People who have lost a leg below the knee walk on passive feet that give back less than a calf muscle does, so they tire and load the other leg. A prosthetics clinic needs a powered ankle-foot prosthesis, complete from socket to sole. It must lower the foot after heel strike, push off, and lift the toe in swing. If the battery runs flat, the wearer must still be able to walk home. The wearer changes the battery by hand, without tools, and the prosthetist aligns the leg with ordinary workshop keys. It is used daily, indoors and out, in light rain but not under water.

| Target or limit | Value |
|---|---|
| Wearer | up to 100 kg |
| Ankle moment late in the step | 150 N m |
| Peak push-off power at the ankle | 200 W |
| Ankle speed under drive | at least 240°/s |
| Movement | at least 8° toe up and 18° toe down |
| Mass with socket and pylon | 1.85 kg |
| Foot shell cavity to fit | 300 × 80 mm |
| Floor to end of limb | at most 260 mm |
| Plan size between ankle and socket | within 100 × 100 mm |
| Clinic's battery chargers | 22.2 V nominal |
| Alignment fittings | four-sided pyramid, faces at 14°, dome radius 25 mm, M8 set screws; 30 mm tube |
| Strength and life | ISO 10328 or ISO 22675, two million steps |
| Volume | 100 a year |
| Build cost | at most €8,000, tooling spread over 300 pieces |

The designer's answer:

**1. What one step asks**

A 100 kg wearer weighs 981 N, and a brisk step peaks at about 1,200 N. At that force, 150 N m puts the load 125 mm ahead of the ankle axis. Heel strike puts it about 55 mm behind: 1,200 × 0.055 = 66 N m. I allow 10° toe up and 20° toe down.

**2. The drive lies on the ankle axis**

A screw actuator behind the shin, on a 45 mm lever, needs 150 / 0.045 = 3.3 kN and 23 mm of stroke. It would fill the space that battery and electronics need, and the ankle would still need its own bearings. A frameless motor and a strain wave gear on the axis fit in a joint 62 mm wide over its side flanges.

**3. A spring works beside the motor**

If the gear carried all 150 N m, the motor current would be four times what 37 N m needs. A series spring has the same fault, and leaves the wearer without support when the battery is flat. So the spring goes in parallel, from foot to shank, and the gear adds 37 N m.

- Motor: 13 A × 0.04 N m/A × 100, at about 70% gear efficiency, gives 36 to 37 N m.
- Speed: 4,500 rpm / 100 = 45 rpm, or 270°/s.
- Gear: size 17, rated 16 N m continuous and 71 N m momentary. The 71 is kept for a stumble.
- The gear's output is held by eight M3 screws. On bare faces they would slip at an estimated 46 N m, so a diamond-coated friction shim goes between.

**4. Disc springs that pull only toe up**

The rod lies 36 mm under the axis, so 86 N m needs 2,400 N over a stroke of 4.4 mm. A coil spring of 4 mm wire, 18 mm outside, would see 8 × 2,400 × 14 / (π × 4³) = 1,340 MPa, which it won't survive. I use 68 disc springs, 18 mm across, nested in fours. The 17 packs share the stroke, 0.26 mm each, in a 20 mm tube.

The toe must also point freely. A 6 mm pin under the motor housing runs in a tapered slot in the rod's eye, and takes up the spring only from 3° toe up.

**5. No stop is metal on metal**

Two polyurethane pads, 4 mm thick, end the toe-up movement. They squeeze by 1 mm at a 36 mm lever, which is 1.6°, so they join in at 8.4°. At 10° they bear an estimated 85 N m. A polyurethane arch ends the toe-down movement. With no power, spring and pads give 86 + 85 = 171 N m. The bridge's transistors then lose their gate supply, so a relay that closes without current must join the windings through resistors to damp the joint. A dead short could put heel strike's whole 66 N m on the gear, which is otherwise held to 37; the ratings, and room on the main board, have to be worked out.

**6. Blades that bend two million times**

For the blade I take the worst place, 1,200 N square to the sole at the toe, 200 mm ahead of the axis. At the front of the foot base it acts at 187 mm. The upper blade is 60 mm wide and 10.2 thick there: 224,000 / (60 × 10.2² / 6) = 215 MPa. Notched 7075 lasts to about 150 at most. Both blades are therefore hot-pressed from continuous carbon fibre-epoxy prepreg, 50 plies making 8.5 mm. The program files them under SMC, the nearest hot-pressed sheet, but chopped-fibre SMC must not replace the prepreg. They are slit lengthwise, so that each side can follow the ground.

**7. Bracket and bearings**

A 7075 base between two 4.5 mm cheeks carries the foot. Each cheek has a rail in the base, which the blade's M6 bolt clamps. At the drive side a 35 × 47 mm full-complement bearing locates the joint. It is good for 6.4 kN static, against an estimated 3.6 kN at toe-off and 4.8 at proof. At the far side a stub floats in a PTFE-lined bush, so the two sides don't fight each other.

**8. The battery wraps the pylon**

The chargers fix six lithium-ion cells in series: 6 × 3.7 = 22.2 V, 24 Wh. A 2 × 3 block ahead of the pylon would make the leg about 97 mm deep, 3 inside the limit. Standing the cells in a U round the pylon makes it 88. The pack slides off forwards once two latches are pressed.

**9. Alignment and socket**

Both pyramids are stainless 420, hardened and tempered. The pylon is 7075, with four M8 set screws at each end. The socket is printed to the wearer's scan. A metal bowl is bedded in its end, so the screws clamp no nylon.

**10. No cable crosses the ankle**

Both encoders sit on the shank; one reads a magnet in the foot's far flange. Three phase leads and two encoder cables leave by a notch at the back of the motor housing and rise inside the rear cover to the main board.

**Making 100 a year**

- Most metal pieces are milled or turned from bar. Forging dies would serve only 100 of each a year.
- Seven moulds for covers, latches and the battery's nylon pieces, at a guessed €15,000 each, would add €350 to each of 300 legs. To stay within the cost limit, these pieces are PA12, sintered from powder, which also allows undercuts and enclosed pockets.
- The blades do need heated press tools, since pressure makes the laminate sound. They are trimmed and drilled wet with diamond tools.
- Flat rings, pads, buffers and cell links are laser-cut.
- Bought: motor parts, gear set, bearings, disc springs, cells, contacts, plugs and screws.

**Assembly**

1. Fit the fixed gear ring to the motor housing. Build the drive cheek, flange, gear housing and flexible gear cup as one unit and screw it on.
2. Through the open barrel, fit wave generator, stator and rotor, then the end cap with its encoders.
3. Screw the spring tube into the base. Pass the rod in from behind, stack discs and selected shims, and fit piston and cap.
4. Join the base to the drive cheek, bond in the spring pin, and add the far cheek and flange.
5. Fit the blades, pyramid and pylon, then the front cover, the main board and the rear cover.
6. Align the socket on the wearer, and slide on the battery.

**Service**

- With the battery off, the rear cover comes off with six M2 screws.
- A key socket in the piston's tip, outside the cap, unscrews the piston from the rod. The spring tube is then changed with all that is in it.

**Check against the brief**

- Wearer, 100 kg: to be tested.
- 150 N m: met on paper at about 9.1° toe up, with spring, pads and gear together.
- 200 W: met on paper from just above 3° toe up, where the spring helps. At 4° it is (37 + 17) × 4.71 = 254 W. The gear alone gives 174 W.
- Lowering the foot: not shown. Heel strike brings up to 66 N m and the gear holds 37; how hard the foot then lands has to be worked out.
- Lifting the toe: met; even all 2.0 kg hung 0.2 m ahead would take 3.9 N m of the gear's 16.
- Speed: met at 22.2 V, 270°/s under 37 N m against 240. It falls to 240 at about 20.1 V, so the controller must ask for a fresh battery before that.
- Movement: met, 10° up and 20° down, against 8° and 18°.
- Mass: missed. I estimate 2.0 kg, 8% over. Titanium pyramids would save about 70 g, at a higher price and with their strength to be worked out again; would the clinic accept the rest?
- Foot shell: met, 287 × 73 mm in 300 × 80.
- Floor to limb: 232.5 mm from the bare blades to the floor inside the socket; met if the foot shell's sole and the liner add no more than 260 − 232.5 = 27.5.
- Plan size: met, about 86 × 88 mm of 100 × 100.
- Chargers: met, 22.2 V.
- Alignment fittings: met in form and size. The tilt is set at the upper end; at the lower end the 0.3 mm between the pylon's receiver and the front cover leaves only about 0.5°. Both covers' bores must be widened, and the battery's opening to suit, unless the clinic needs no parallel shift. A 4 mm hex key turns the screws.
- Walking with a flat battery: missed as it stands. Spring and pads support the wearer on paper, but the joint is damped only once the relay is in; then to be tested.
- Battery change by hand: met at the latches, under 5 N each; the pull on the contacts is to be measured.
- Light rain: to be tested. The battery is sealed, but the covers aren't watertight, so the boards are lacquered once they are soldered, with plugs and contacts masked.
- ISO strength and life: not yet met on paper, because of the blade nuts, the gap under the cartridge and the pylon's screw holes below; to be tested before anyone wears it.
- Volume: met, about two legs a week; the only moulds are the blades' press tools.
- Cost: not costed; a priced parts list has to show at most €8,000 before release. Printed nylon, pieces cut from bar and bought drive parts serve it.

**Where I would look first in the tests**

- The laminate at the blade nuts: an estimated 20 to 31 MPa across the plies, against 30 in fatigue, and more under the sole bolts' heads, which pull as hard on less laminate. The nuts need wider flanges and the heads wide conical washers, sized so that even the worst estimate leaves a margin; their seats will cut more plies, so the blades' bending there has to be worked out again.
- The gear housing's front screw ear: 3.4 mm thick, it would see an estimated 212 MPa, against the 150 at most that notched 7075 lasts to in fatigue. It is 4.6 mm thick, which gives 212 × (3.4 / 4.6)² = 116 MPa, and the front cover is hollowed inside to clear it.
- The gap under the spring cartridge: 4 mm, of which the blade takes an estimated 3.8 at proof load. The 0.2 left is too little for an estimate: the blade must fall away further.
- The pyramids: an estimated 750 MPa at proof, against a yield of 850.
- The pylon's screw holes: an estimated 500 MPa at their edges from tightening alone, about 7075's yield. A step's load on top has to be worked out.
- The printed socket: an estimated 13 MPa at the bowl's rim, to be set against sintered PA12's fatigue and creep.

The model that follows does not yet have the relay with its resistors, the wider nut flanges, the sole bolts' washers and the larger gap under the spring cartridge. They hold up its release, and so do the clinic's answers on the mass and the parallel shift.

design.py (build123d, millimetres) builds the pieces and their assembly, and ends with product, the parts list, where each made piece names the folder of its shop programs. Its other words: bodies: what moves as one, the first standing still; joins: how the copies of a body hold; joints: a tree, each at 0 in the pose drawn; after: joints that move first; holds_by: the pair that keeps a setting, or hand, or load; stops: copies that meet at the end of a range; couples: gears, screws, belts and cables; followers: pushed along until they touch; springs: their two ends; cables: drawn only; order: each copy with the way it comes from, and how far; show: about six seconds of the product at work; comes_out: pulls right out; carries: the load of its use; yearly: how many are made in a year; spec: the ratings, loads, sizes and flows of such a product; drives: what moves each axis; tools: tool points with their payload; unit: two parts of one bought reducer or screw; tolerances: datums, sizes and fits that matter, by piece. Part 1 of 4:

FILE: design.py
"""Powered ankle-foot prosthesis: a rotary drive on the ankle axis, a parallel spring on the foot, a U-shaped battery."""
import functools
import math
from itertools import accumulate

from build123d import *


# ---- Layout: x toward the toe, y along the ankle axis, z up
ANKLE_Z = 100.5
TILT = 17.5  # slope of the blade seat and the spring cartridge
TOE_UP, TOE_DOWN = 10, 20
PACK_TRAVEL = 86
PITCH = {1.6: 0.35, 2: 0.4, 2.5: 0.45, 3: 0.5, 4: 0.7, 5: 0.8, 6: 1, 8: 1.25}
CLEAR = {1.6: 1.8, 2: 2.4, 2.5: 2.9, 3: 3.4, 4: 4.5, 5: 5.5, 6: 6.6}
LEAD = 0.3  # lead-in chamfer
BLEND = 2.6  # inside corners of milled pieces
GLUE = 0.04  # play of a bonded seat
SEAT_GRIP, JOURNAL_GRIP, PIN_GRIP = 0.02, 0.01, 0.015  # interference of bearing seats (N7; the small pilot bearing takes less), journals (k5) and dowels
SLIP, PILOT_PLAY, PIN_PLAY = 0.012, 0.006, 0.02  # play of a sliding bearing ring (g6), of the spigots that centre the gear, and of a dowel in its second piece

# ---- Blades: solid carbon-epoxy laminate, hot-pressed from prepreg, with fibres that run unbroken from end to end
BLADE_T, SLIT = 8.5, 2.5
# From each face to the middle, by the fibres' angle to the foot's length. The glass ply keeps the carbon off base and washers; epoxy paint seals cut edges and holes
PLY_T, HALF_LAY_UP = 0.17, ["glass", *[0, 45, 0, 0, -45, 0, 0, 90] * 3]
SEAT_W = -47  # top of the upper blade, under the ankle axis
BLADE_BACK = -30
# Runs: (length, 0) or (radius, angle). Ahead of the base the upper blade falls away from the cartridge: 4 at its end, where a step on the toe bends it up by 2 and the proof load by 3.8
UPPER_RUN = [(36, 0), (24, 0), (300, -3.5), (45.8, 0), (60, 16), (17.4, 0), (680, 10)]
HEEL_RUN = [(200, -6), (4, 0), (70, 25), (10, 0), (130, -14), (430, -9.2)]
UPPER_ROOT = [(60, 10.2), (92, 9.9)]  # length from the back, and thickness: shorter lengthwise plies swell the underside where the blade leaves the base
HEEL_BED = 12  # length of the upper blade's knee that the heel blade bears on
UPPER_LEAN = 10  # of the upper blade's chord, along which its plan is measured
UPPER_PLAN = [(-49.5, 0), (-46.5, 16), (-33.5, 26), (-7.5, 29), (36, 32.5), (79.5, 35.3), (115.5, 36.5), (145.5, 34), (175, 26.5), (199.5, 15.5), (210, 0)]
HEEL_PLAN = [(-70.5, 0), (-65, 14), (-47, 24.5), (-16, 33.5), (17, 35.5), (54, 35.5), (84, 35.6), (120, 36.5), (150, 34), (180, 26.5), (216, 0)]
HEEL_TIP_X, UPPER_SLIT_X, HEEL_SLIT_X = 137, 32.5, 108
FOREFOOT_X, FOREFOOT_Y = 117, 18
NUT_SEAT_D, NUT_SEAT_Z, NUT_RIM_Z = 16, 12.5, 17.3
NUT_D, NUT_LEN, NUT_FLANGE_D, NUT_FLANGE_T, NUT_CONE = 9, 4.5, 15.5, 2.5, 120  # the flange is a flat cone, which leaves more plies whole at its rim
SOLE_SINK_D, SOLE_SINK_Z = 14, 3
BLADE_BOLT_U, BLADE_BOLT_Y, BLADE_WASHER = -1.5, 15.5, (6.4, 18, 1.6)  # wide washers spread the bolts' clamp over the laminate

# ---- Foot bracket, in the frame of the slope: x along it, z square to it, origin on the ankle axis
BASE_BACK, BASE_FRONT, BASE_HALF, BASE_TOP, BASE_CORNER, BASE_BACK_CORNER = -24, 30, 21, -39, 7, 6
CHANNEL_HALF, CHANNEL_FLOOR = 9.6, -43
STOP_U, STOP_TOP, STOP_GAP = -16.3, -31, 8.6  # the two blocks behind the toe-up pads
STOP_ROOT_R, STOP_RUN_OUT_Y = 2, 10.6  # each step bends the blocks, so they stand in round corners
DRAIN_D, DRAIN_Y, DRAIN_LEN = 3, 10.5, 16  # from the channel's low end, so that no water stands at the rod's bush
LUG_BACK, LUG_R, LUG_HALF, SADDLE_D = 20, 9.5, 11.4, 20.3
SADDLE_CORNER, SADDLE_RUN_OUT, CHEEK_ROOT_R = 1, 4, 3  # round corners where each step bends the lug and the drive cheek
CHEEK_IN, CHEEK_OUT, CHEEK_HALF, CHEEK_BOTTOM, CHEEK_CURL_W, CHEEK_CURL_R = 24, 28.5, 17.5, -46.8, -33.5, 17
CHEEK_SCREW_U, CHEEK_SCREW_W, CHEEK_SEAT_Y, CHEEK_SEAT_D, CHEEK_TAP = 11.7, -42.5, 23.5, 6.2, 6.5
RAIL_SEAT, RAIL_TOP, RAIL_IN, RAIL_PLAY, SWING_R = -39.8, -30, 14.2, 0.04, 32.5
BOLT_BOSS_W, BOLT_BOSS_IN = 10, 10
FLANGE_Y, FLANGE_R, FLANGE_PCD, FLANGE_SCREWS = 31, 20.5, 32, 8
FLANGE_SINK_D, FLANGE_SINK = 5, 1.6
DISH_R, DISH_DEPTH = 12.5, 1
OCTAGON_AF, OCTAGON_LEN, OCTAGON_PLAY, OCTAGON_BAND = 25.4, 4.3, 0.015, 0.01

# ---- Joint, along y from the ankle's middle
OUTPUT_BEARING = (35, 47, 7, 38.6)  # bore, outside, width, inner ring
ROTOR_BEARING, PILOT_BEARING = (15, 24, 5, 17.9), (4, 9, 4, 5.6)
IDLE_D, IDLE_SEAT_D, IDLE_LEN, IDLE_FLANGE_D, IDLE_FLANGE_T, IDLE_PLAY, IDLE_FLOAT = 18, 20, 5, 26, 1, 0.03, 0.3  # wrapped flanged bush, ISO 3547
GEAR_END, OUTPUT_BEARING_Y, OUTPUT_SHAFT_D = -23.5, -23, 25
HUB_GRIP, HUB_SHOULDER_R = 0.04, 19.2
OUTPUT_Y, RING_Y, SPLIT_Y, SPLINE_Y, SPLINE_SEAT_Y = -15.5, -12, -10.2, -8.5, -3.5
RING_END, STEP_END, STATOR_Y, MOTOR_END = 1, 4.6, 2, 22
GEAR_BARREL_R, MOTOR_BARREL_R, RING_R, STEP_R, RING_TOP = 25.5, 26.5, 32, 29.6, 31.2
CUP_ROOM_R, WINDING_ROOM_R = 22.4, 24.2
PLATFORM, PLATFORM_HALF, PLATFORM_LOW = 27, 27.6, 14
TIE_R, TIE_ANGLES, TIE_EAR_R = 34.2, (25, 155, 188), 3.2  # the lowest ear swings clear of the stop blocks
TIE_Y, TIE_ROOM = -14.8, 0.4  # each step bends the gear housing's ears, the front one with 116 MPa; the front housing is hollowed to clear it
RING_GROOVE_R, RING_GROOVE_FROM, RING_GROOVE_TO, RING_GROOVE_W, RING_GROOVE_DEPTH = 29.8, -67, -42, 1.5, 0.4  # the groove in the ring's face
CAP_SCREW_R, CAP_ANGLES, CAP_EAR_R = 28.8, (48, 132, 205, 290), 3
HEAD_POCKET_D = 6.6
DOWEL_D, DOWEL_LEN, DOWEL_DEPTH, SPLIT_DOWEL_X, SPLIT_DOWEL_Z, PLATE_DOWEL_Y = 3, 8, 4.5, -24, 23.5, 11.5
CABLE_ANGLE, CABLE_WAY, CABLE_WAY_R, CABLE_NOTCH_Y, CABLE_FLOOR_Y, CABLE_HOLE_D, CABLE_BORE_D = 172, 8, 13, 18, 22.6, 3, 6
CABLE_SLEEVE_WALL, CABLE_SLEEVE_LEN, PHASE_Y, SENSOR_CABLE_Y = 0.2, 6, 19.4, 21.1
BOSS_TAP, PLATE_TAP, SPLINE_TAP, TIE_TAP, CAP_TAP, SENSOR_TAP = 7.5, 9.5, 5.8, 6, 5, 3.6  # depths of threads
CAP_PILOT_Y, CAP_PILOT_BORE_R, CAP_FLOOR_Y, CAP_END, CAP_HUB_R = 18, 23.9, 21, 23.6, 8.75
ROTOR_SENSOR_Y, JOINT_SENSOR_Y, SENSOR_ROOM_R = 3.5, 23.6, 7.1
ROTOR_FLOOR_Y, ROTOR_BORE_R, ROTOR_COLLAR_R, ROTOR_BEARING_Y = 0, 11.3, 14, 13
PILOT_Y, PILOT_SHOULDER_R, PILOT_RELIEF_R, PILOT_RELIEF_Y = -17.5, 2.75, 3.6, -27.5
MAGNET_D, MAGNET_T, JOINT_MAGNET_Y, MAGNET_PIP_R = 6, 2.5, 26.7, 4
FLANGE_RECESS_Y, MAGNET_SEAT_D = 29.2, 6.1
CLAMP_RING_T, SHIM_T, ROTOR_FLOAT = 1.2, 0.15, 0.15
INDEX_Y, INDEX_Z, INDEX_TIP_X, INDEX_D, INDEX_LEN, INDEX_LUG_H, INDEX_LUG_FRONT = -14.7, -29.2, 13, 3, 14, 7, 3.5
INDEX_LUG_BACK = -1.5  # at full toe up the lug ends ahead of the blade bolt's tip

# Strain wave set, size 17 with a short cup
SPLINE_D, SPLINE_PCD, SPLINE_HOLES, GEAR_PD, GEAR_RATIO = 60, 54, 12, 43.2, 100
BOSS_D, BOSS_T, BOSS_BORE, BOSS_PCD, BOSS_SCREWS = 27.2, 2.4, 11, 19, 8
WAVE_BORE, WAVE_PCD, WAVE_SCREWS = 10, 14.4, 4

# Frameless motor 50 x 14, wound for 24 V: 0.04 N m an ampere, 5300 rpm unloaded on the pack
MOTOR_D, MOTOR_STACK, MOTOR_LEN, MOTOR_GAP_D, MOTOR_GAP, MOTOR_BORE, MOTOR_RIM = 50, 14, 22, 35, 0.6, 26, 1.6
MOTOR_SLOTS, MOTOR_POLES, MAGNET_RING_LEN = 18, 20, 18

# ---- Spring cartridge, along x of the slope
ROD_W = -36
TUBE_D, TUBE_BACK, TUBE_END, CARTRIDGE_END, ROD_TIP, STUB_D = 20, 26, 102.5, 105, 114.5, 8
CAP_RECESS_D, CAP_RECESS, TUBE_RING_U, TUBE_RING_W, TUBE_RING_DEPTH = 13, 0.8, 100, 0.5, 0.15
TUBE_BORE, TUBE_FLOOR, PLUG_D, NOSE_D, NOSE_PITCH, NOSE_RELIEF = 18.25, 28, 18.4, 14, 1, 1.5
ROD_D, ROD_PLAY, ROD_THREAD, ROD_THREAD_LEN, ROD_RELIEF = 8, 0.05, 6, 9, 2
BUSH_D, BUSH_BORE, BUSH_U, BUSH_LEN, FLOOR_HOLE_D, NOSE_MOUTH_D = 10, 8.5, 23.4, 4, 8.6, 11.3  # the rod has room to follow the pin's arc
# Each disc works from 0.01 to 0.27 of its 0.5 cone: 130 to 2400 N for four nested, at 40 to 835 MPa; the rated torque takes it to 735
DISC_D, DISC_BORE, DISC_T, DISC_NEST, DISC_PACKS, STACK_LEN, WASHER_T = 18, 8.2, 0.8, 4, 17, 62.7, 0.5
PISTON_KEY, PLUG_LEN = 4, 4
WIPER_CORD, WIPER_GROOVE_D, WIPER_GROOVE_W, WIPER_U = 1.5, 10.5, 2, 102
PIN_D, PIN_LEN, PIN_R, PIN_LEAD, TAKE_UP = 6, 16, 36.5, -2.5, 3  # the spring works from TAKE_UP degrees toe up
EAR_R, EAR_HALF, EAR_GAP, EAR_HEEL_W, VENT_D = 5.7, 9, 6, -39.8, 3
EYE_D, EYE_T, EYE_WALL, EYE_BACK_R, EYE_SEAT_R, EYE_SLOT_R, EYE_SLOT_AT = 13.2, 5.5, 3.6, 7.5, 3.6, 4.1, (15, 0.35)
NECK_U, NECK_ANGLE, NECK_R, FLAT_END, FLAT_RUN_OUT = 16.8, 22, 10, 22, 4  # the eye tapers into the shank without a shoulder
# Buffers of polyurethane rubber, 60 Shore D: two pads end the toe-up and an arch the toe-down, each a quarter thinner there; a ring on the cap takes the returning piston
STOP_PAD_T, STOP_PAD_W, BUFFER_T, BUFFER_SQUEEZE, BUFFER_D, BUFFER_BORE, ARCH_BORE, ARCH_NOTCH = 4, 5, 2, 0.25, 16, 9, 11, 6.6
RELIEF_R, RELIEF_CUTTER_D, RELIEF_FROM, RELIEF_TO = 28, 40, -24, 27

# ---- Pyramids and pylon: the four-sided prosthetic standard, for 30 mm tube; the fitter chooses the pylon by its length
PYRAMID_NECK, PYRAMID_H, PYRAMID_ANGLE, PYRAMID_POST_D, PYRAMID_FILLET = 12.5, 10.5, 14, 19, 2
DOME_SPHERE, DOME_FLAT_R, DOME_R = 25, 11, 18.2
LOWER_NECK_Z, UPPER_NECK_Z = 140.5, 216
PLATE_T, PLATE_BOLT_X, PLATE_BOLT_Y, PLATE_CORNER = 6, 24, 19, 4.8
PLATE_WAIST, PLATE_NOTCH, PLATE_NOTCH_W, PLATE_POCKET_DEPTH, PLATE_SINK_D, PLATE_SINK = 19, (-10.5, 8), (24, 38), 4.5, 7.5, 4
PLATE_DOWEL_PLAY = 0.07  # room for the quench
PLATE_HOLLOW, PLATE_HOLLOW_R = [(30, 5.5), (25, 8), (18, 9.5)], 1  # diameter and depth of each step under the dome, and their corners
PYLON_D, PYLON_BORE, RECEIVER_D, RECEIVER_MOUTH_D, RECEIVER_SEAT_R = 30, 26, 37, 33.5, 16.3
RECEIVER_LEN, RECEIVER_CONE, RECEIVER_BLEND = 13.5, 4, 6
WELL_DEPTH, WELL_HALF, WELL_CORNER, THROAT_D, THROAT_DEPTH = 11.7, 13.1, 9, 19, 17  # the square well round the pyramid, at its floor; from the pyramid's neck
SET_SCREW_UP, SET_SCREW_LENS = 7.3, (10, 12)  # the upper screws are longer, to follow the socket's tilt
ANCHOR_D, ANCHOR_SPIGOT_D, ANCHOR_TOP_Z, ANCHOR_PCD, ANCHOR_TAP, ANCHOR_DRILL, ANCHOR_SINK = 37, 33, 227, 24, 6.2, 7.4, 0.5
ANCHOR_POCKET_D, ANCHOR_BOSS_D, ANCHOR_POCKET_DEPTH, ANCHOR_HOLLOW_D, ANCHOR_HOLLOW = 29.5, 8.5, 6.2, 15, 8
CUP_X, CUP_FLAT_R, CUP_R, CUP_TOP_Z, CUP_FLOOR, CUP_RIM, CUP_OUTER_R, CUP_INNER_R, CUP_PLAY = 5.5, 22, 41.3, 249, 5.5, 0.8, 28, 20, 0.2  # the socket plate
CUP_FLOOR_R, CUP_RECESS = 21, (13, 3)

SOCKET_ROWS = [(223, 2.5, 22.5), (226, 3.7, 29.5), (231, 4.8, 36.2), (237.5, 5.7, 41), (246, 5.8, 44.2), (256, 5.6, 46), (272, 4.7, 47.8), (295, 5.2, 50),
               (320, 7, 51.7), (345, 9.4, 53.2), (375, 11, 55.5), (405, 12, 58), (425, 12.3, 59.5), (442, 12.6, 60), (456, 12.8, 60), (470, 13, 60)]
SOCKET_PINCH = {425: 1, 442: 5.5, 456: 9, 470: 6}  # at these heights each side is drawn in by so much, over the knee's condyles, and flares again
SOCKET_WALL, SOCKET_THIN_WALL, SOCKET_EAR_WALL, SOCKET_THIN_Z, BRIM_ROUND = 3.4, 2, 2.5, 320, 0.8  # the wall thins as the limb takes the moment over
SOCKET_BRIM = [(-60, 402), (-42, 412), (-22, 448), (6, 464), (34, 451), (56, 424), (80, 412)]

# ---- Covers: half plans from nose to tail
HEM_PLAN = [(40.8, 0), (39.7, 6), (37, 12), (31.7, 22), (26.5, 29.5), (18, 34), (5, 35), (-8, 35), (-22, 34.2), (-31, 28.8), (-37.2, 18.5), (-39.3, 9), (-39.7, 0)]
DECK_PLAN = [(43.3, 0), (42, 6.5), (38.8, 13), (32.3, 24), (26, 32.7), (17, 38.7), (5, 41.6), (-8, 42.8), (-22, 39.2), (-32, 30.3), (-38.3, 19), (-40.2, 9), (-40.6, 0)]
PACK_PLAN = [(47, 0), (45.3, 6.5), (41.2, 13), (33.5, 24), (26.3, 33), (17, 39.3), (5, 42.3), (-8, 43), *DECK_PLAN[8:]]
HEM = [(-45, 100), (-33, 103.5), (-22, 107.3), (-2, 109.5), (14, 108.7), (23, 104.3), (31, 100), (37, 103), (45, 116)]
SKIRT_Z, WAIST_Z, DECK_Z, TOP_Z, PACK_FULL_Z = 97, 107, 136, 201.5, 180
WALL, TOP_WALL, DECK_T, TOP_ROUND, FACE_X, FACE_ROOT = 1.5, 1.6, 2.5, 3.5, -8, 3
SLEEVE_R, SLEEVE_Z, SLEEVE_BLEND, SLEEVE_BORE_R, NICHE_R = 18.5, 155, 6, 16, 18.8
COLLAR_HALF = 10.5  # passes between the leads as the rear cover goes on
NOTCH_X, NOTCH_HALF, NOTCH_ROUND, KEY_WAY_D = -28, 8, 4, 5.5
SEAM = [(4, 90), (3, 118), (-11.5, 131), (-11.5, 210)]
GAP, EDGE_ROUND = 0.3, 1
DECK_SCREW_X, DECK_SCREW_Y = 19, 14.5
FACE_SCREWS, SKIRT_SCREW, SKIRT_JOIN_X = [(37, 195), (37, 151.2)], (34.3, 124), -5
BOSS_R, INSERT_D, INSERT_LEN, COVER_SINK_D, COVER_GRIP = 3, 3, 4, 4.4, 1.5
POCKET_X, POCKET_OUT, POCKET_Z0, POCKET_Z1, POCKET_WALL = -19.8, 34, 155, 182, 1.2
CONTACT_Y, CONTACT_Z, CONTACT_D, CONTACT_BODY_D, CONTACT_LEN, CONTACT_TAIL_D = 27, 168.5, 3.5, 4.5, 8, 2
GROMMET_D, GROMMET_LEN, GROMMET_PROUD, CONTACT_FLOAT, CONTACT_LEAD = 7, 5, 1, 0.6, 0.8
TAB_STEP, TAB_GROOVE, TAB_LEAD, MOUTH_LEAD = 2.5, 3, 1.5, 1
EYE_Y, LATCH_EYE_T, EYE_TIP_X, EYE_Z0, EYE_Z1 = 32, 1.5, -17.7, 138, 146.5
WINDOW_X, WINDOW_W, WINDOW_H = -15.5, 3.5, 4
BUTTON_X, BUTTON_Z, BUTTON_R = -13.3, 137, 6
LATCH_X0, LATCH_X1, LATCH_Z0, LATCH_Z1 = -18.2, -11.8, 135.2, 146.5
LATCH_IN, LATCH_BLOCK, LATCH_STOP, LATCH_TRAVEL, LATCH_HOOK, LATCH_WALL_Y = 28.5, 35.5, 38.5, 1.5, 1.3, 20.5
LATCH_SPRING_D, LATCH_SPRING_WIRE, LATCH_SPRING_FREE, LATCH_SPRING_COILS, LATCH_SPRING_SEAT = 4, 0.4, 12, 5, 1
KEEPER_D, KEEPER_LEN, KEEPER_IN, KEEPER_Y, KEEPER_Z = 1.5, 4, 1.3, 31, 136
GRIP_X, GRIP_PITCH, GRIP_Z0, GRIP_Z1, GRIP_R, GRIP_DEPTH = -4, 5.5, 142.5, 172, 1.4, 0.6

# ---- Battery and boards
PACK_WALL, LID_T = 1.5, 1.8
CELL_D, CELL_LEN, CELL_R, CELL_STEP, CELLS = 16.4, 50, 30.2, 33.4, 6
PLUS_D, INSULATOR = 7, (8, 16, 0.4)  # the plus pole stands as high as the ring round it
HOLDER_FLOOR, HOLDER_WALL, HOLDER_R, HOLDER_PLAY, HOLDER_CHANNEL, HOLDER_CORNER = 1.8, 4, 36, 0.3, 1, (3, 35.3)
LINK_T, LINK_W, LINK_LEN, LINK_TONGUE_W, LINK_TONGUE_R = 0.3, 6, 23, 2.4, 23.8
END_TAB_W, END_TAB_FOOT, END_TAB_H, END_TAB_SLOT = 5, 8.2, 4.2, (5.8, 0.8)
PAD_T, PAD_GAP, PAD_W, PAD_R = 3, 2.2, 7, 30
LID_SCREWS = [(38, 0), (14.7, 34), (14.7, -34)]
GUARD_T, GUARD_IN, GUARD_OUT, GUARD_END_R, GUARD_BACK_X, GUARD_PEG_ANGLE, PEG_HOLE = 1.6, 21.2, 33.8, 39, -5.8, 44, 2.2
BOARD_X, BOARD_T, BOARD_HALF, BOARD_Z0, BOARD_Z1, BOARD_CUT_Y, BOARD_CUT_Z = -22.4, 1.6, 32, 146.5, 198, 19, 157
BOARD_SCREWS = [(24, 192.5), (26, 150.8)]
SENSOR_D, SENSOR_T, SENSOR_SCREW_R = 13.8, 1, 4.7
MOTOR_SOCKET, MOTOR_SOCKET_AT, MOTOR_PLUG_LEN, MOTOR_POLE_PITCH = (13.6, 9.1, 5.6), (17.8, 172), 7, 3.5  # MR30, 3.5 mm pitch
MOTOR_POLE_BACK, MOTOR_POLE_HOLE = 13.25, 1.9
SENSOR_SOCKET, JOINT_SOCKET, SENSOR_SOCKETS_AT, SENSOR_PLUG_LEN = (6, 4.3, 2.9), (7, 4.3, 2.9), [(-13.3, 159.5), (-21.8, 159.5)], 2.5  # JST SH, 1 mm pitch: four poles and five
PACK_LEAD_AT, LEAD_HOLE, LOOP_DOWN, LOOP_UP, LOOP_Z = (-2.6, 36.8), 1.6, (1, 39), (-5.1, 33.6), 157
PHASE_D, SENSOR_CABLE_D, PACK_LEAD_D, TAP_D, TAP_R, RISER_X, RISER_STEP = 1.4, 1.2, 1.6, 1, 25, -30.4, 1.5

# ---- Worked out
DOWN = -90 - TILT  # the way from the ankle axis to the blade seat, as an angle about the axis
NUT_SLOPE = 1 / math.tan(math.radians(NUT_CONE / 2))
NUT_APEX_Z, NUT_WALL_Z = [NUT_SEAT_Z + (d - NUT_D) / 2 * NUT_SLOPE for d in (0, NUT_SEAT_D)]
PIN_ANGLE = DOWN + PIN_LEAD
PIN_SPOTS = [(PIN_R * math.sin(math.radians(PIN_LEAD - a)), -PIN_R * math.cos(math.radians(PIN_LEAD - a))) for a in (TAKE_UP, TOE_UP)]
EYE_SEAT_U, EYE_PULLED_U = [u + math.sqrt((EYE_SEAT_R - PIN_D / 2) ** 2 - (w - ROD_W) ** 2) for u, w in PIN_SPOTS]
STROKE = EYE_SEAT_U - EYE_PULLED_U
EYE_BACK = EYE_SEAT_U - EYE_SEAT_R - EYE_WALL
STOP_PAD_H = STOP_TOP - CHANNEL_FLOOR - STOP_ROOT_R
EAR_BACK_U, EAR_FRONT_U = STOP_U + STOP_PAD_T * (1 - BUFFER_SQUEEZE), LUG_BACK - BUFFER_T * (1 - BUFFER_SQUEEZE)  # at the ends of the range
SPLINE_ANGLES = [DOWN + 360 / SPLINE_HOLES * (k + 0.5) for k in range(SPLINE_HOLES)]
SPLINE_SCREW_ANGLES = SPLINE_ANGLES[1:-1]  # none over the relief for the spring's eye
PHASE_LANES = [(1 - k) * RISER_STEP for k in range(3)]  # across the cable notch
SENSOR_LANES = [(0.5 - k) * (SENSOR_CABLE_D + 0.1) for k in range(2)]
IDLE_Y = CAP_END + IDLE_FLOAT
FLANGE_END = OUTPUT_Y - SHIM_T
STACK_U = TUBE_FLOOR + WASHER_T
PISTON_U = STACK_U + STACK_LEN + WASHER_T
BUFFER_U = TUBE_END - PLUG_LEN - BUFFER_T
PISTON_T = BUFFER_U - PISTON_U
DOME_CENTRE = math.sqrt(DOME_SPHERE ** 2 - DOME_FLAT_R ** 2)  # from the pyramid's neck
PLATE_Z = ANKLE_Z + PLATFORM
SOCKET_FLOOR_Z = ANCHOR_TOP_Z + CUP_FLOOR
SEAM_X = SEAM[-1][0]
PACK_Z = DECK_Z + GAP
CELL_Z = PACK_Z + LID_T + PAD_GAP + HOLDER_FLOOR
GUARD_Z = CELL_Z + CELL_LEN + HOLDER_FLOOR
LINK_R = CELL_R * math.cos(math.radians(CELL_STEP / 2))
CELL_ANGLES = [CELL_STEP * (k - (CELLS - 1) / 2) for k in range(CELLS)]
LINK_ANGLES = [(a + b) / 2 for a, b in zip(CELL_ANGLES, CELL_ANGLES[1:])]
LATCH_X, LATCH_Z = (LATCH_X0 + LATCH_X1) / 2, (EYE_Z0 + EYE_Z1) / 2
KEEPER_X = LATCH_X0 + KEEPER_IN - KEEPER_LEN
LATCH_SPRING_LEN = LATCH_IN - LATCH_WALL_Y + LATCH_SPRING_SEAT
UP, BELOW = (Align.CENTER, Align.CENTER, Align.MIN), (Align.CENTER, Align.CENTER, Align.MAX)
JOINT = Location((0, 0, ANKLE_Z))
SLOPE = Location((0, 0, ANKLE_Z), (0, TILT, 0))
CARTRIDGE = SLOPE * Pos(0, 0, ROD_W)


# ================================================================ helpers
def polar(r, angle):
    return r * math.cos(math.radians(angle)), r * math.sin(math.radians(angle))


def about_y(r, angle, y):
    x, z = polar(r, angle)
    return x, y, z


def circle_of(count, start=0):
    return [start + 360 * k / count for k in range(count)]


def facing(point, way):
    """A place whose z points that way."""
    return Plane(origin=point, z_dir=way).location


def round_y(r, angles, y, side):
    return [facing(about_y(r, a, y), (0, side, 0)) for a in angles]


def side_view(y):
    """Sketch plane at y with x to the toe and z up; a negative extrusion goes to +y."""
    return Plane.XZ.offset(-y)


def bore(d, depth):
    Cylinder(d / 2, depth, align=BELOW, mode=Mode.SUBTRACT)


def tapped(d, depth):
    """Blind thread, drilled two pitches deeper."""
    bore(d, depth)
    bore(d - PITCH[d], depth + 2 * PITCH[d])


def lead_in(d, size=LEAD):
    Cone(d / 2, d / 2 + size, size, align=BELOW, mode=Mode.SUBTRACT)


def dowel_hole(play):
    """Blind, so that a pressed dowel stops on its floor."""
    bore(DOWEL_D + play, DOWEL_DEPTH)
    lead_in(DOWEL_D + play)


def thread_root(d, pitch):
    """Diameter of the relief behind an outside thread."""
    return d - 1.4 * pitch


def countersunk(d, depth):
    """Clearance hole with the 90 degree seat of an ISO 10642 head."""
    bore(CLEAR[d], depth)
    Cone(CLEAR[d] / 2, 1.12 * d, 1.12 * d - CLEAR[d] / 2, align=BELOW, mode=Mode.SUBTRACT)


def seat_r(bearing):
    return (bearing[1] - SEAT_GRIP * (0.4 if bearing == PILOT_BEARING else 1)) / 2


def journal_r(bearing):
    return (bearing[0] + JOURNAL_GRIP) / 2


def block(xs, ys, zs, mode=Mode.ADD):
    with Locations((sum(xs) / 2, sum(ys) / 2, sum(zs) / 2)):
        Box(abs(xs[1] - xs[0]), abs(ys[1] - ys[0]), abs(zs[1] - zs[0]), mode=mode)


def half_section(points, axis):
    """The face to revolve about axis, through (radius, place along the axis)."""
    spot = {Axis.X: lambda r, a: (a, r, 0), Axis.Y: lambda r, a: (r, a, 0), Axis.Z: lambda r, a: (r, 0, a)}[axis]
    return Face(Wire.make_polygon([spot(*p) for p in points]))


def blended(sketch):
    """The outline with a cutter's radius in each inside corner."""
    return Face(sketch.face().outer_wire().offset_2d(BLEND).offset_2d(-BLEND))


def plan(half, z=0, inset=0, like=None):
    """A closed, symmetric outline through the points of one half, drawn in by inset."""
    ring = [Vector(x, y, z) for x, y in [*half, *[(x, -y) for x, y in half[-2:0:-1]]]]
    inward = [Vector(0, 0, 1).cross((p - a).normalized() + (b - p).normalized()).normalized() for a, p, b in zip([ring[-1], *ring], ring, [*ring[1:], ring[0]])]
    guide = [Vector(p) for p in like or half]  # sections of one loft share their spacing
    steps = [(b - a).length for a, b in zip(guide, guide[1:])]
    return Face(Wire(Edge.make_spline([p + n * inset for p, n in zip(ring, inward)], periodic=True, parameters=[0, *accumulate(steps + steps[::-1])])))


def mixed(a, b, share):
    return [(p[0] + (q[0] - p[0]) * share, p[1] + (q[1] - p[1]) * share) for p, q in zip(a, b)]


def run(start, heading, steps, below=0):
    """Tangent lines and arcs in the side view, as edges; below: a parallel to them, to the right of the heading."""
    edges, here = [], Vector(start[0], 0, start[1])
    right = lambda h: Vector(about_y(1, h - 90, 0))
    for size, turn in steps:
        if turn:
            centre = here - right(heading) * math.copysign(size, turn)
            spots = [centre + right(heading + turn * k / 2) * (math.copysign(size, turn) + below) for k in range(3)]
            edges.append(Edge.make_three_point_arc(*spots))
            heading += turn
            here = centre + right(heading) * math.copysign(size, turn)
        else:
            end = here + Vector(about_y(size, heading, 0))
            edges.append(Edge.make_line(here + right(heading) * below, end + right(heading) * below))
            here = end
    return edges


def upper_line(below):
    start = (SLOPE * Pos(BLADE_BACK, 0, SEAT_W)).position
    return run((start.X, start.Z), -TILT, UPPER_RUN, below)


def upper_underside():
    """Flat under the bolts' washers, swelling to the root, and back to the blade's thickness at the forefoot."""
    seat, *_, knee, flat, toe = upper_line(BLADE_T)
    root = [Wire(upper_line(t)).position_at(along, PositionMode.LENGTH) for along, t in UPPER_ROOT]
    return [seat, Edge.make_spline([seat @ 1, *root, knee @ 0], tangents=[seat % 1, knee % 0]), knee, flat, toe]


def heel_line(below):
    """The heel blade lies against the upper blade's forefoot, and runs back from there."""
    root, heading = upper_line(BLADE_T)[-2] @ 0, sum(turn for _, turn in UPPER_RUN[:-1]) - TILT
    back = run((root.X, root.Z), heading + 180, HEEL_RUN, -below)
    return [*back[::-1], *upper_line(BLADE_T + below)[-2:]]


def heel_top():
    """Shorter plies swell it up to the upper blade's knee, so that it bears well behind the sole bolts and pries less on them."""
    *back, arch, _, _, flat, toe = heel_line(0)
    knee = upper_line(BLADE_T)[-3]
    rise, bed = arch.trim(0.5, 1), knee.trim(1 - HEEL_BED / knee.length, 1)
    return [*back, rise, Edge.make_spline([rise @ 0, bed @ 0], tangents=[-(rise % 0), bed % 0]), bed, flat, toe]


def strip(top, underside):
    """Side view of a blade."""
    top, bottom = Wire(top), Wire(underside)
    ends = [Edge.make_line(*[w.vertices().sort_by(Axis.X)[k] for w in (top, bottom)]) for k in (0, -1)]
    return Face(Wire([*top.edges(), *bottom.edges(), *ends]))


# ================================================================ foot
CHORD = Plane(Rot(0, UPPER_LEAN, 0))
FOREFOOT = [(FOREFOOT_X, side * FOREFOOT_Y) for side in (-1, 1)]
BLADE_BOLTS = [SLOPE * facing((BLADE_BOLT_U, side * BLADE_BOLT_Y, SEAT_W - BLADE_T), (0, 0, -1)) for side in (-1, 1)]


def make_upper_blade():
    with BuildPart() as blade:
        extrude(strip(upper_line(0), upper_underside()), amount=40, both=True)
        extrude(CHORD * plan(UPPER_PLAN), amount=80, dir=CHORD.z_dir, mode=Mode.INTERSECT)
        with BuildSketch(CHORD):
            SlotCenterPoint((UPPER_PLAN[-1][0], 0), (UPPER_SLIT_X + SLIT / 2, 0), SLIT)
        extrude(amount=80, mode=Mode.SUBTRACT)
        with BuildSketch():
            with Locations(*FOREFOOT):
                Circle(NUT_D / 2 + GLUE)
        extrude(amount=80, mode=Mode.SUBTRACT)
        with BuildSketch(Plane.XY.offset(NUT_WALL_Z)):
            with Locations(*FOREFOOT):
                Circle(NUT_SEAT_D / 2)
        extrude(amount=BLADE_T, mode=Mode.SUBTRACT)
        with Locations(*[(x, y, NUT_APEX_Z) for x, y in FOREFOOT]):
            Cone(0, NUT_SEAT_D / 2, NUT_WALL_Z - NUT_APEX_Z, align=UP, mode=Mode.SUBTRACT)
        with Locations(*[(x, y, NUT_RIM_Z + 2) for x, y in FOREFOOT]):
            lead_in(NUT_SEAT_D, 2)  # eases the rim, where the blade is pressed hardest
        with Locations(*BLADE_BOLTS):
            Hole(CLEAR[6] / 2, 2 * BLADE_T)
    return blade.part


def make_heel_blade():
    with BuildPart() as blade:
        extrude(strip(heel_top(), heel_line(BLADE_T)), amount=40, both=True)
        extrude(plan(HEEL_PLAN, -5), amount=40, dir=(0, 0, 1), mode=Mode.INTERSECT)
        split(bisect_by=Plane.YZ.offset(HEEL_TIP_X), keep=Keep.BOTTOM)
        with BuildSketch(Plane.XY.offset(-5)):
            SlotCenterPoint((HEEL_PLAN[0][0], 0), (HEEL_SLIT_X - SLIT / 2, 0), SLIT)
        extrude(amount=40, mode=Mode.SUBTRACT)
        with Locations(*[facing((x, y, 0), (0, 0, -1)) for x, y in FOREFOOT]):
            bore(CLEAR[6], 2 * BLADE_T)
            bore(SOLE_SINK_D, SOLE_SINK_Z)
        with Locations(*[facing((x, y, SOLE_SINK_Z), (0, 0, -1)) for x, y in FOREFOOT]):
            countersunk(6, BLADE_T)
        with Locations(*[(x, y, NUT_SEAT_Z - NUT_LEN - 1) for x, y in FOREFOOT]):
            Cylinder(NUT_D / 2 + GLUE, BLADE_T, align=UP, mode=Mode.SUBTRACT)  # the nut's barrel locates both blades
    return blade.part


def make_blade_nut():
    r, big = NUT_D / 2, NUT_FLANGE_D / 2
    with BuildPart() as nut:
        revolve(half_section([(3, -NUT_LEN), (r - LEAD, -NUT_LEN), (r, LEAD - NUT_LEN), (r, 0), (big, (big - r) * NUT_SLOPE), (big, NUT_FLANGE_T - LEAD),
                              (big - LEAD, NUT_FLANGE_T), (3, NUT_FLANGE_T)], Axis.Z), Axis.Z)
    return nut.part


def cheek_spots(u, w, y, side):
    return [facing((k * u, side * y, w), (0, side, 0)) for k in (-1, 1)]


def make_foot_base():
    with BuildPart() as saddle:
        with Locations(facing((TUBE_BACK, 0, ROD_W), (1, 0, 0))):
            Cylinder(SADDLE_D / 2, BASE_FRONT - LUG_BACK, align=UP)
        fillet(saddle.faces().sort_by(Axis.X)[0].edges(), SADDLE_CORNER)
    with BuildPart() as run_out:  # the channel runs out sideways, so that the pads lie flat on their blocks
        with BuildSketch(Plane.XY.offset(CHANNEL_FLOOR)):
            with Locations((STOP_U + BLEND, 0)):
                SlotCenterToCenter(2 * STOP_RUN_OUT_Y, 2 * BLEND, rotation=90)
        extrude(amount=BASE_TOP - CHANNEL_FLOOR)
        fillet(run_out.faces().sort_by(Axis.Z)[0].edges(), STOP_ROOT_R)
    with BuildPart() as base:
        with BuildSketch(Plane.XY.offset(SEAT_W)) as outline:
            with Locations(((BASE_BACK + BASE_FRONT) / 2, 0)):
                Rectangle(BASE_FRONT - BASE_BACK, 2 * BASE_HALF)
            fillet(outline.vertices().group_by(Axis.X)[-1], BASE_CORNER)
            fillet(outline.vertices().group_by(Axis.X)[0], BASE_BACK_CORNER)
        extrude(amount=BASE_TOP - SEAT_W)
        for side in (-1, 1):  # a rebate for each cheek's rail, and the cutter's way out of it
            block((-CHEEK_HALF - RAIL_PLAY / 2, CHEEK_HALF + RAIL_PLAY / 2), (0, side * BASE_HALF), (RAIL_SEAT, BASE_TOP), Mode.SUBTRACT)
            block((BASE_BACK, 0), (0, side * (CHANNEL_HALF + STOP_ROOT_R + 2 * BLEND)), (RAIL_SEAT, BASE_TOP), Mode.SUBTRACT)
        with BuildSketch(Plane.YZ.offset(BASE_BACK)):  # the stop blocks
            with Locations((0, RAIL_SEAT)):
                Rectangle(2 * (CHANNEL_HALF + STOP_ROOT_R), STOP_ROOT_R, align=(Align.CENTER, Align.MIN))
                Rectangle(2 * CHANNEL_HALF, STOP_TOP - RAIL_SEAT, align=(Align.CENTER, Align.MIN))
            with Locations((0, RAIL_SEAT + STOP_ROOT_R)), GridLocations(2 * (CHANNEL_HALF + STOP_ROOT_R), 0, 2, 1):
                Circle(STOP_ROOT_R, mode=Mode.SUBTRACT)
        extrude(amount=STOP_U - BASE_BACK)
        with BuildSketch(Plane.YZ.offset(LUG_BACK)):  # the top sweeps up into lug and tube
            with Locations((0, BASE_TOP)):
                Rectangle(2 * (LUG_HALF + BLEND), BLEND, align=(Align.CENTER, Align.MIN))
                Rectangle(2 * LUG_HALF, ROD_W - BASE_TOP, align=(Align.CENTER, Align.MIN))
            with Locations((0, BASE_TOP + BLEND)), GridLocations(2 * (LUG_HALF + BLEND), 0, 2, 1):
                Circle(BLEND, mode=Mode.SUBTRACT)
            with Locations((0, ROD_W)):
                SlotOverall(2 * LUG_HALF, 2 * LUG_R)
        extrude(amount=BASE_FRONT - LUG_BACK)
        with BuildSketch(side_view(0)):  # the saddle's sides run out in the lug's face, and brace it
            with Locations((TUBE_BACK, ROD_W)):
                RectangleRounded(SADDLE_D, SADDLE_D, SADDLE_RUN_OUT, align=(Align.MIN, Align.MIN))
        extrude(amount=BASE_HALF, both=True, mode=Mode.SUBTRACT)
        add(saddle.part, mode=Mode.SUBTRACT)
        with BuildSketch(Plane.XY.offset(BASE_TOP)):
            with Locations((LUG_BACK, 0)):
                RectangleRounded(LUG_BACK - STOP_U - STOP_ROOT_R, 2 * CHANNEL_HALF, BLEND, align=(Align.MAX, Align.CENTER))
        extrude(amount=CHANNEL_FLOOR - BASE_TOP, mode=Mode.SUBTRACT)
        add(run_out.part, mode=Mode.SUBTRACT)
        with BuildSketch(Plane.YZ.offset(BASE_BACK)) as gap:  # the rod comes in from behind
            with Locations((0, CHANNEL_FLOOR)):
                Rectangle(STOP_GAP, STOP_TOP - CHANNEL_FLOOR, align=(Align.CENTER, Align.MIN))
            fillet(gap.vertices().group_by(Axis.Y)[0], STOP_ROOT_R)
        extrude(amount=STOP_U + BLEND - BASE_BACK, mode=Mode.SUBTRACT)
        with Locations(facing((TUBE_BACK, 0, ROD_W), (1, 0, 0))):
            bore(NOSE_D, TUBE_BACK - LUG_BACK)
        with Locations(facing((BASE_FRONT, DRAIN_Y, CHANNEL_FLOOR), (1, 0, 0))):
            bore(DRAIN_D, DRAIN_LEN)
        for side in (-1, 1):
            with Locations(*cheek_spots(CHEEK_SCREW_U, CHEEK_SCREW_W, BASE_HALF, side)):
                tapped(3, CHEEK_TAP)
        with Locations(*[(BLADE_BOLT_U, side * BLADE_BOLT_Y, RAIL_SEAT) for side in (-1, 1)]):
            bore(CLEAR[6], RAIL_SEAT - SEAT_W)
    return base.part


def make_stop_pad():
    """The two join in at 8.4 degrees toe up and bear some 85 N m at 10, so no step lands on metal."""
    with BuildPart() as pad:
        Box(STOP_PAD_H, STOP_PAD_W, STOP_PAD_T, align=UP)
    return pad.part


def make_stop_arch():
    """On the back of the lug, round the spring tube's nose."""
    with BuildPart() as arch:
        with BuildSketch():
            Circle(EAR_HALF)
            Circle(ARCH_BORE / 2, mode=Mode.SUBTRACT)
            RectangleRounded(2 * ARCH_NOTCH, EAR_GAP + GAP, 1, mode=Mode.SUBTRACT)  # for the rod's eye
            split(bisect_by=Plane.YZ, keep=Keep.TOP)
        extrude(amount=BUFFER_T)
    return arch.part


def octagon(play):
    with BuildSketch() as shape:
        RegularPolygon(OCTAGON_AF / 2 - play, 8, major_radius=False, rotation=22.5)
        fillet(shape.vertices(), BLEND)
    return shape.sketch


def cheek(side, seat):
    """A side plate of the foot bracket. Its rail lies in the base's rebate, and the blade bolt clamps it there with 11 kN, of which a step takes 6."""
    with BuildSketch() as outline:
        Circle(FLANGE_R)
        Rectangle(2 * CHEEK_HALF, -CHEEK_BOTTOM, align=(Align.CENTER, Align.MAX))
    middle, t = side_view(side * (CHEEK_IN + CHEEK_OUT) / 2), CHEEK_OUT - CHEEK_IN
    with BuildPart() as foot:
        block((-CHEEK_HALF, CHEEK_HALF), (side * CHEEK_IN, side * BASE_HALF), (CHEEK_BOTTOM, RAIL_TOP))
        block((-CHEEK_HALF, CHEEK_HALF), (side * BASE_HALF, side * RAIL_IN), (RAIL_SEAT, RAIL_TOP))
        block((BLADE_BOLT_U - BOLT_BOSS_W / 2, BLADE_BOLT_U + BOLT_BOSS_W / 2), (side * RAIL_IN, side * BOLT_BOSS_IN), (RAIL_SEAT, RAIL_TOP))
        with BuildSketch(side_view(0)):
            Circle(SWING_R)
        extrude(amount=CHEEK_IN, both=True, mode=Mode.SUBTRACT)
        with Locations((BLADE_BOLT_U, side * BLADE_BOLT_Y, RAIL_TOP)):
            bore(6, RAIL_TOP - RAIL_SEAT)
    with BuildPart() as plate:
        extrude(middle * blended(outline.sketch), amount=t / 2, both=True)
        add(foot.part)
        with BuildSketch(Plane.YZ):  # its foot curls in toward the base
            with Locations((side * (CHEEK_OUT - CHEEK_CURL_R), CHEEK_CURL_W)):
                Rectangle(2 * CHEEK_CURL_R, CHEEK_CURL_R, align=(Align.CENTER, Align.MAX))
                Circle(CHEEK_CURL_R, mode=Mode.SUBTRACT)
        extrude(amount=CHEEK_HALF, both=True, mode=Mode.SUBTRACT)
        extrude(middle * seat, amount=t / 2, both=True, mode=Mode.SUBTRACT)
        with Locations(*round_y(FLANGE_PCD / 2, circle_of(FLANGE_SCREWS), side * CHEEK_OUT, side)):
            bore(2.5, t)
        with Locations(*cheek_spots(CHEEK_SCREW_U, CHEEK_SCREW_W, CHEEK_OUT, side)):
            bore(CHEEK_SEAT_D, CHEEK_OUT - CHEEK_SEAT_Y)
            bore(CLEAR[3], CHEEK_OUT - BASE_HALF)
    return plate.part


def make_drive_cheek():
    blank = cheek(-1, octagon(0))
    with BuildPart() as plate:
        add(blank)
        chamfer(plate.faces().sort_by(Axis.Y)[0].inner_wires().sort_by(SortBy.LENGTH)[-1].edges(), LEAD)
        inner = plate.faces().filter_by(Plane.XZ).sort_by_distance((0, -CHEEK_IN, 0))[0]
        fillet(inner.edges().filter_by_position(Axis.Z, RAIL_SEAT, RAIL_TOP + LEAD), CHEEK_ROOT_R)
    return plate.part


def make_idle_cheek():
    blank, floor = cheek(1, Face(Wire.make_circle((IDLE_SEAT_D - SEAT_GRIP) / 2))), IDLE_Y + IDLE_FLANGE_T
    with BuildPart() as plate:
        add(blank)
        with Locations(facing((0, floor, 0), (0, -1, 0))):
            Cylinder(IDLE_FLANGE_D / 2 + GAP, IDLE_FLANGE_T, align=UP, mode=Mode.SUBTRACT)
            lead_in(IDLE_SEAT_D - SEAT_GRIP)
    return plate.part


def make_idle_bush():
    """Bears 27 MPa at most. The stub slides in it, so the output bearing alone locates the joint; the flange is the backstop."""
    r, seat, big = IDLE_D / 2, IDLE_SEAT_D / 2, IDLE_FLANGE_D / 2
    with BuildPart() as bush:
        revolve(half_section([(r + LEAD, 0), (big, 0), (big, IDLE_FLANGE_T), (seat, IDLE_FLANGE_T), (seat, IDLE_LEN), (r, IDLE_LEN), (r, LEAD)], Axis.Z), Axis.Z)
    return bush.part

def flange_face(side):
    """Dish and screw seats of a side flange."""
    with Locations(facing((0, side * FLANGE_Y, 0), (0, side, 0))):
        Cone(DISH_R - DISH_DEPTH, DISH_R, DISH_DEPTH, align=BELOW, mode=Mode.SUBTRACT)
    with Locations(*round_y(FLANGE_PCD / 2, circle_of(FLANGE_SCREWS), side * FLANGE_Y, side)):
        bore(FLANGE_SINK_D, FLANGE_SINK)
        bore(CLEAR[2.5], FLANGE_Y - CHEEK_OUT)


def make_output_flange():
    r, spigot, seat, top = OUTPUT_SHAFT_D / 2, (BOSS_BORE - PILOT_PLAY) / 2, seat_r(PILOT_BEARING), PILOT_Y + PILOT_BEARING[2]
    with BuildPart() as flange:
        revolve(half_section([(0, -FLANGE_Y), (FLANGE_R - LEAD, -FLANGE_Y), (FLANGE_R, LEAD - FLANGE_Y), (FLANGE_R, -CHEEK_OUT), (r, -CHEEK_OUT), (r, FLANGE_END - LEAD),
                              (r - LEAD, FLANGE_END), (spigot, FLANGE_END), (spigot, top - LEAD), (spigot - LEAD, top), (seat + LEAD, top), (seat, top - LEAD), (seat, PILOT_Y),
                              (PILOT_RELIEF_R, PILOT_Y), (PILOT_RELIEF_R, PILOT_RELIEF_Y), (0, PILOT_RELIEF_Y)], Axis.Y), Axis.Y)
        extrude(side_view(-CHEEK_OUT) * octagon(OCTAGON_PLAY), amount=OCTAGON_LEN, dir=(0, 1, 0))
        with Locations(facing((0, PILOT_Y, 0), (0, 1, 0))):
            bore(2 * PILOT_RELIEF_R, PILOT_Y - PILOT_RELIEF_Y)
        flange_face(-1)
        with Locations(*round_y(BOSS_PCD / 2, circle_of(BOSS_SCREWS), FLANGE_END, 1)):
            tapped(3, BOSS_TAP)
    return flange.part


def make_encoder_flange():
    seat = IDLE_SEAT_D / 2 + GLUE
    with BuildPart() as flange:
        revolve(half_section([(0, FLANGE_Y), (FLANGE_R - LEAD, FLANGE_Y), (FLANGE_R, FLANGE_Y - LEAD), (FLANGE_R, CHEEK_OUT), (seat, CHEEK_OUT),
                              (seat, FLANGE_RECESS_Y), (MAGNET_PIP_R, FLANGE_RECESS_Y), (MAGNET_PIP_R, JOINT_MAGNET_Y), (0, JOINT_MAGNET_Y)], Axis.Y), Axis.Y)
        flange_face(1)
        with Locations(facing((0, JOINT_MAGNET_Y, 0), (0, -1, 0))):
            bore(MAGNET_SEAT_D, MAGNET_T)
    return flange.part


def washer(bore_d, outer_d, t):
    with BuildPart() as ring:
        with BuildSketch():
            Circle(outer_d / 2)
            Circle(bore_d / 2, mode=Mode.SUBTRACT)
        extrude(amount=t)
    return ring.part


def make_output_hub():
    """The output bearing's journal. It is wider than the cheek's octagon, so it is pressed on once the flange is through."""
    hole, r, end = (OUTPUT_SHAFT_D - HUB_GRIP) / 2, journal_r(OUTPUT_BEARING), FLANGE_END - 0.1
    with BuildPart() as hub:
        revolve(half_section([(hole + LEAD, -CHEEK_IN), (HUB_SHOULDER_R, -CHEEK_IN), (HUB_SHOULDER_R, OUTPUT_BEARING_Y), (r, OUTPUT_BEARING_Y), (r, end - LEAD), (r - LEAD, end),
                              (hole, end), (hole, LEAD - CHEEK_IN)], Axis.Y), Axis.Y)
    return hub.part


def boss_ring(outer_d, t):
    with BuildPart() as ring:
        with BuildSketch():
            Circle(outer_d / 2)
            Circle(BOSS_BORE / 2 + 0.15, mode=Mode.SUBTRACT)
            with PolarLocations(BOSS_PCD / 2, BOSS_SCREWS):
                Circle(CLEAR[3] / 2, mode=Mode.SUBTRACT)
        extrude(amount=t)
    return ring.part


def make_clamp_ring():
    return boss_ring(BOSS_D - 0.4, CLAMP_RING_T)


def make_friction_shim():
    """With it the eight screws hold 150 N m; on bare faces they would slip at 46."""
    return boss_ring(OUTPUT_SHAFT_D - 2 * LEAD, SHIM_T)


# ================================================================ spring cartridge, about its own axis
def make_spring_tube():
    r, inner, seat, nose, hole, step = TUBE_D / 2, TUBE_BORE / 2, PLUG_D / 2, NOSE_D / 2, BUSH_D / 2, TUBE_END - PLUG_LEN - 1
    root, mouth = thread_root(NOSE_D, NOSE_PITCH) / 2, LUG_BACK + (NOSE_MOUTH_D - BUSH_D) / 2 / math.tan(math.radians(NECK_ANGLE))
    with BuildPart() as tube:
        revolve(half_section([(hole, mouth), (NOSE_MOUTH_D / 2, LUG_BACK), (nose - 0.6, LUG_BACK), (nose, LUG_BACK + 0.6), (nose, TUBE_BACK - NOSE_RELIEF), (root, TUBE_BACK - NOSE_RELIEF), (root, TUBE_BACK),
                              (r - SADDLE_CORNER, TUBE_BACK), (r, TUBE_BACK + SADDLE_CORNER), (r, TUBE_END), (seat + LEAD, TUBE_END), (seat, TUBE_END - LEAD), (seat, step), (inner, step),
                              (inner, TUBE_FLOOR), (FLOOR_HOLE_D / 2, TUBE_FLOOR), (FLOOR_HOLE_D / 2, BUSH_U + BUSH_LEN), (hole, BUSH_U + BUSH_LEN)], Axis.X), Axis.X)
        with BuildSketch(Plane.YZ.offset(TUBE_RING_U)):
            Circle(r)
            Circle(r - TUBE_RING_DEPTH, mode=Mode.SUBTRACT)
        extrude(amount=-TUBE_RING_W, mode=Mode.SUBTRACT)
    return tube.part


def make_rod_bush():
    r, inner, end = BUSH_D / 2 - GLUE, BUSH_BORE / 2, BUSH_U + BUSH_LEN
    with BuildPart() as bush:
        revolve(half_section([(inner, BUSH_U), (r, BUSH_U), (r, end - LEAD), (r - LEAD, end), (inner, end)], Axis.X), Axis.X)
    return bush.part


def tapered_slot(a, small, b, large):
    """Two circles and the tangents between them."""
    way, spread = math.degrees(math.atan2(b[1] - a[1], b[0] - a[0])), math.degrees(math.acos((small - large) / math.dist(a, b)))
    back, front = [Vector(a) + polar(small, way + k) for k in (spread, 180, -spread)], [Vector(b) + polar(large, way + k) for k in (-spread, 0, spread)]
    with BuildSketch() as slot:
        with BuildLine():
            ThreePointArc(*back)
            Line(back[-1], front[0])
            ThreePointArc(*front)
            Line(front[-1], back[0])
        make_face()
    return slot.sketch


def make_spring_rod():
    """Toe up, the pin lies in the slot's round back end, which fits it (980 MPa, in MoS2 grease); toe down, it runs free, wherever the rod stands. The spring's pull gives 320 MPa at most."""
    r, crest, root, tip = ROD_D / 2 - ROD_PLAY / 2, ROD_THREAD / 2, thread_root(ROD_THREAD, PITCH[ROD_THREAD]) / 2, PISTON_U + ROD_THREAD_LEN
    big, nose = EYE_D / 2, ROD_RELIEF / 2
    neck, slot = NECK_U + (big - r) / math.tan(math.radians(NECK_ANGLE)), tapered_slot((EYE_SEAT_U, 0), EYE_SEAT_R, EYE_SLOT_AT, EYE_SLOT_R)
    with BuildPart() as rod:
        with BuildSketch() as side:
            Polygon((EYE_BACK - 1, 0), (tip, 0), (tip, crest - 0.6), (tip - 0.6, crest), (PISTON_U, crest), (PISTON_U, r - LEAD), (PISTON_U - LEAD, r),
                    (neck, r), (NECK_U, big), (EYE_BACK - 1, big), align=None)
            fillet(side.vertices().sort_by_distance((neck, r, 0))[0], NECK_R)
            with Locations((PISTON_U + nose, root + nose)):  # the thread's relief is fully rounded
                Circle(nose, mode=Mode.SUBTRACT)
                Rectangle(ROD_RELIEF, r, align=(Align.CENTER, Align.MIN), mode=Mode.SUBTRACT)
        revolve(axis=Axis.X)
        with BuildSketch():  # the eye's two flats
            with Locations(*[(FLAT_END + FLAT_RUN_OUT, k * (EYE_T + EYE_D) / 2) for k in (-1, 1)]):
                RectangleRounded(2 * (FLAT_END - EYE_BACK), EYE_D, FLAT_RUN_OUT, align=(Align.MAX, Align.CENTER))
        extrude(amount=EYE_D, both=True, mode=Mode.SUBTRACT)
        with BuildSketch(side_view(0)):  # its round back, and its slot
            with Locations((EYE_BACK + EYE_BACK_R, 0)):
                Rectangle(EYE_D, 2 * EYE_D, align=(Align.MAX, Align.CENTER))
                Circle(EYE_BACK_R, mode=Mode.SUBTRACT)
            add(slot)
        extrude(amount=EYE_T, both=True, mode=Mode.SUBTRACT)
    return rod.part


def make_spring_piston():
    r, stub = DISC_D / 2, STUB_D / 2 - ROD_PLAY / 2
    with BuildPart() as piston:
        revolve(half_section([(0, PISTON_U), (r - LEAD, PISTON_U), (r, PISTON_U + LEAD), (r, PISTON_U + PISTON_T), (stub, PISTON_U + PISTON_T),
                              (stub, ROD_TIP - 0.6), (stub - 0.6, ROD_TIP), (0, ROD_TIP)], Axis.X), Axis.X)
        with Locations(facing((PISTON_U, 0, 0), (-1, 0, 0))):
            tapped(ROD_THREAD, ROD_THREAD_LEN + 1.5)
        with BuildSketch(Plane.YZ.offset(ROD_TIP)):
            RegularPolygon(PISTON_KEY / 2, 6, major_radius=False)  # key socket
        extrude(amount=-PISTON_KEY, mode=Mode.SUBTRACT)
    return piston.part


def make_piston_buffer():
    """The spring's preload holds the piston on it."""
    return washer(BUFFER_BORE, BUFFER_D, BUFFER_T)


def make_tube_cap():
    r, plug, inner, back = TUBE_D / 2, PLUG_D / 2 - GLUE, STUB_D / 2, TUBE_END - PLUG_LEN
    groove = (WIPER_U - WIPER_GROOVE_W / 2, WIPER_U + WIPER_GROOVE_W / 2)
    with BuildPart() as cap:
        revolve(half_section([(inner + LEAD, back), (plug - LEAD, back), (plug, back + LEAD), (plug, TUBE_END), (r - LEAD, TUBE_END), (r, TUBE_END + LEAD), (r, CARTRIDGE_END - 0.5),
                              (r - 0.5, CARTRIDGE_END), (CAP_RECESS_D / 2, CARTRIDGE_END), (CAP_RECESS_D / 2 - CAP_RECESS, CARTRIDGE_END - CAP_RECESS), (inner, CARTRIDGE_END - CAP_RECESS),
                              (inner, groove[1]), (WIPER_GROOVE_D / 2, groove[1]), (WIPER_GROOVE_D / 2, groove[0]), (inner, groove[0]), (inner, back + LEAD)], Axis.X), Axis.X)
    return cap.part


def make_disc_stack():
    """Packs of nested discs, turned alternately, as fitted, in MoS2 grease. The two shims are picked to preload them by 0.1 to 0.3.
    For service the piston is unscrewed by its key socket, and the tube is changed with all that is in it."""
    step, t = STACK_LEN / DISC_PACKS, DISC_NEST * DISC_T
    with BuildPart() as stack:
        for k in range(DISC_PACKS):
            outer, inner = (k * step, (k + 1) * step - t)[::1 if k % 2 == 0 else -1]
            grow = 0.02 * (0 < k < DISC_PACKS - 1)
            revolve(half_section([(DISC_D / 2, outer - grow), (DISC_D / 2, outer + t + grow), (DISC_BORE / 2, inner + t + grow), (DISC_BORE / 2, inner - grow)], Axis.Z), Axis.Z)
    return stack.part


# ================================================================ joint housings and drive, about the ankle axis
PLATE_BOLTS = {side: [(x, side * PLATE_BOLT_Y) for x in (-PLATE_BOLT_X, PLATE_BOLT_X)] for side in (-1, 1)}
PLATE_DOWELS = [(side * PLATE_BOLT_X, PLATE_DOWEL_Y) for side in (-1, 1)]
SPLIT_DOWEL = (SPLIT_DOWEL_X, SPLIT_Y, SPLIT_DOWEL_Z)


def meeting(u, w, angle):
    """The point of the housings' side view that comes to this point of the base when the ankle stands at that angle."""
    return polar(math.hypot(u, w), math.degrees(math.atan2(w, u)) - TILT + angle)
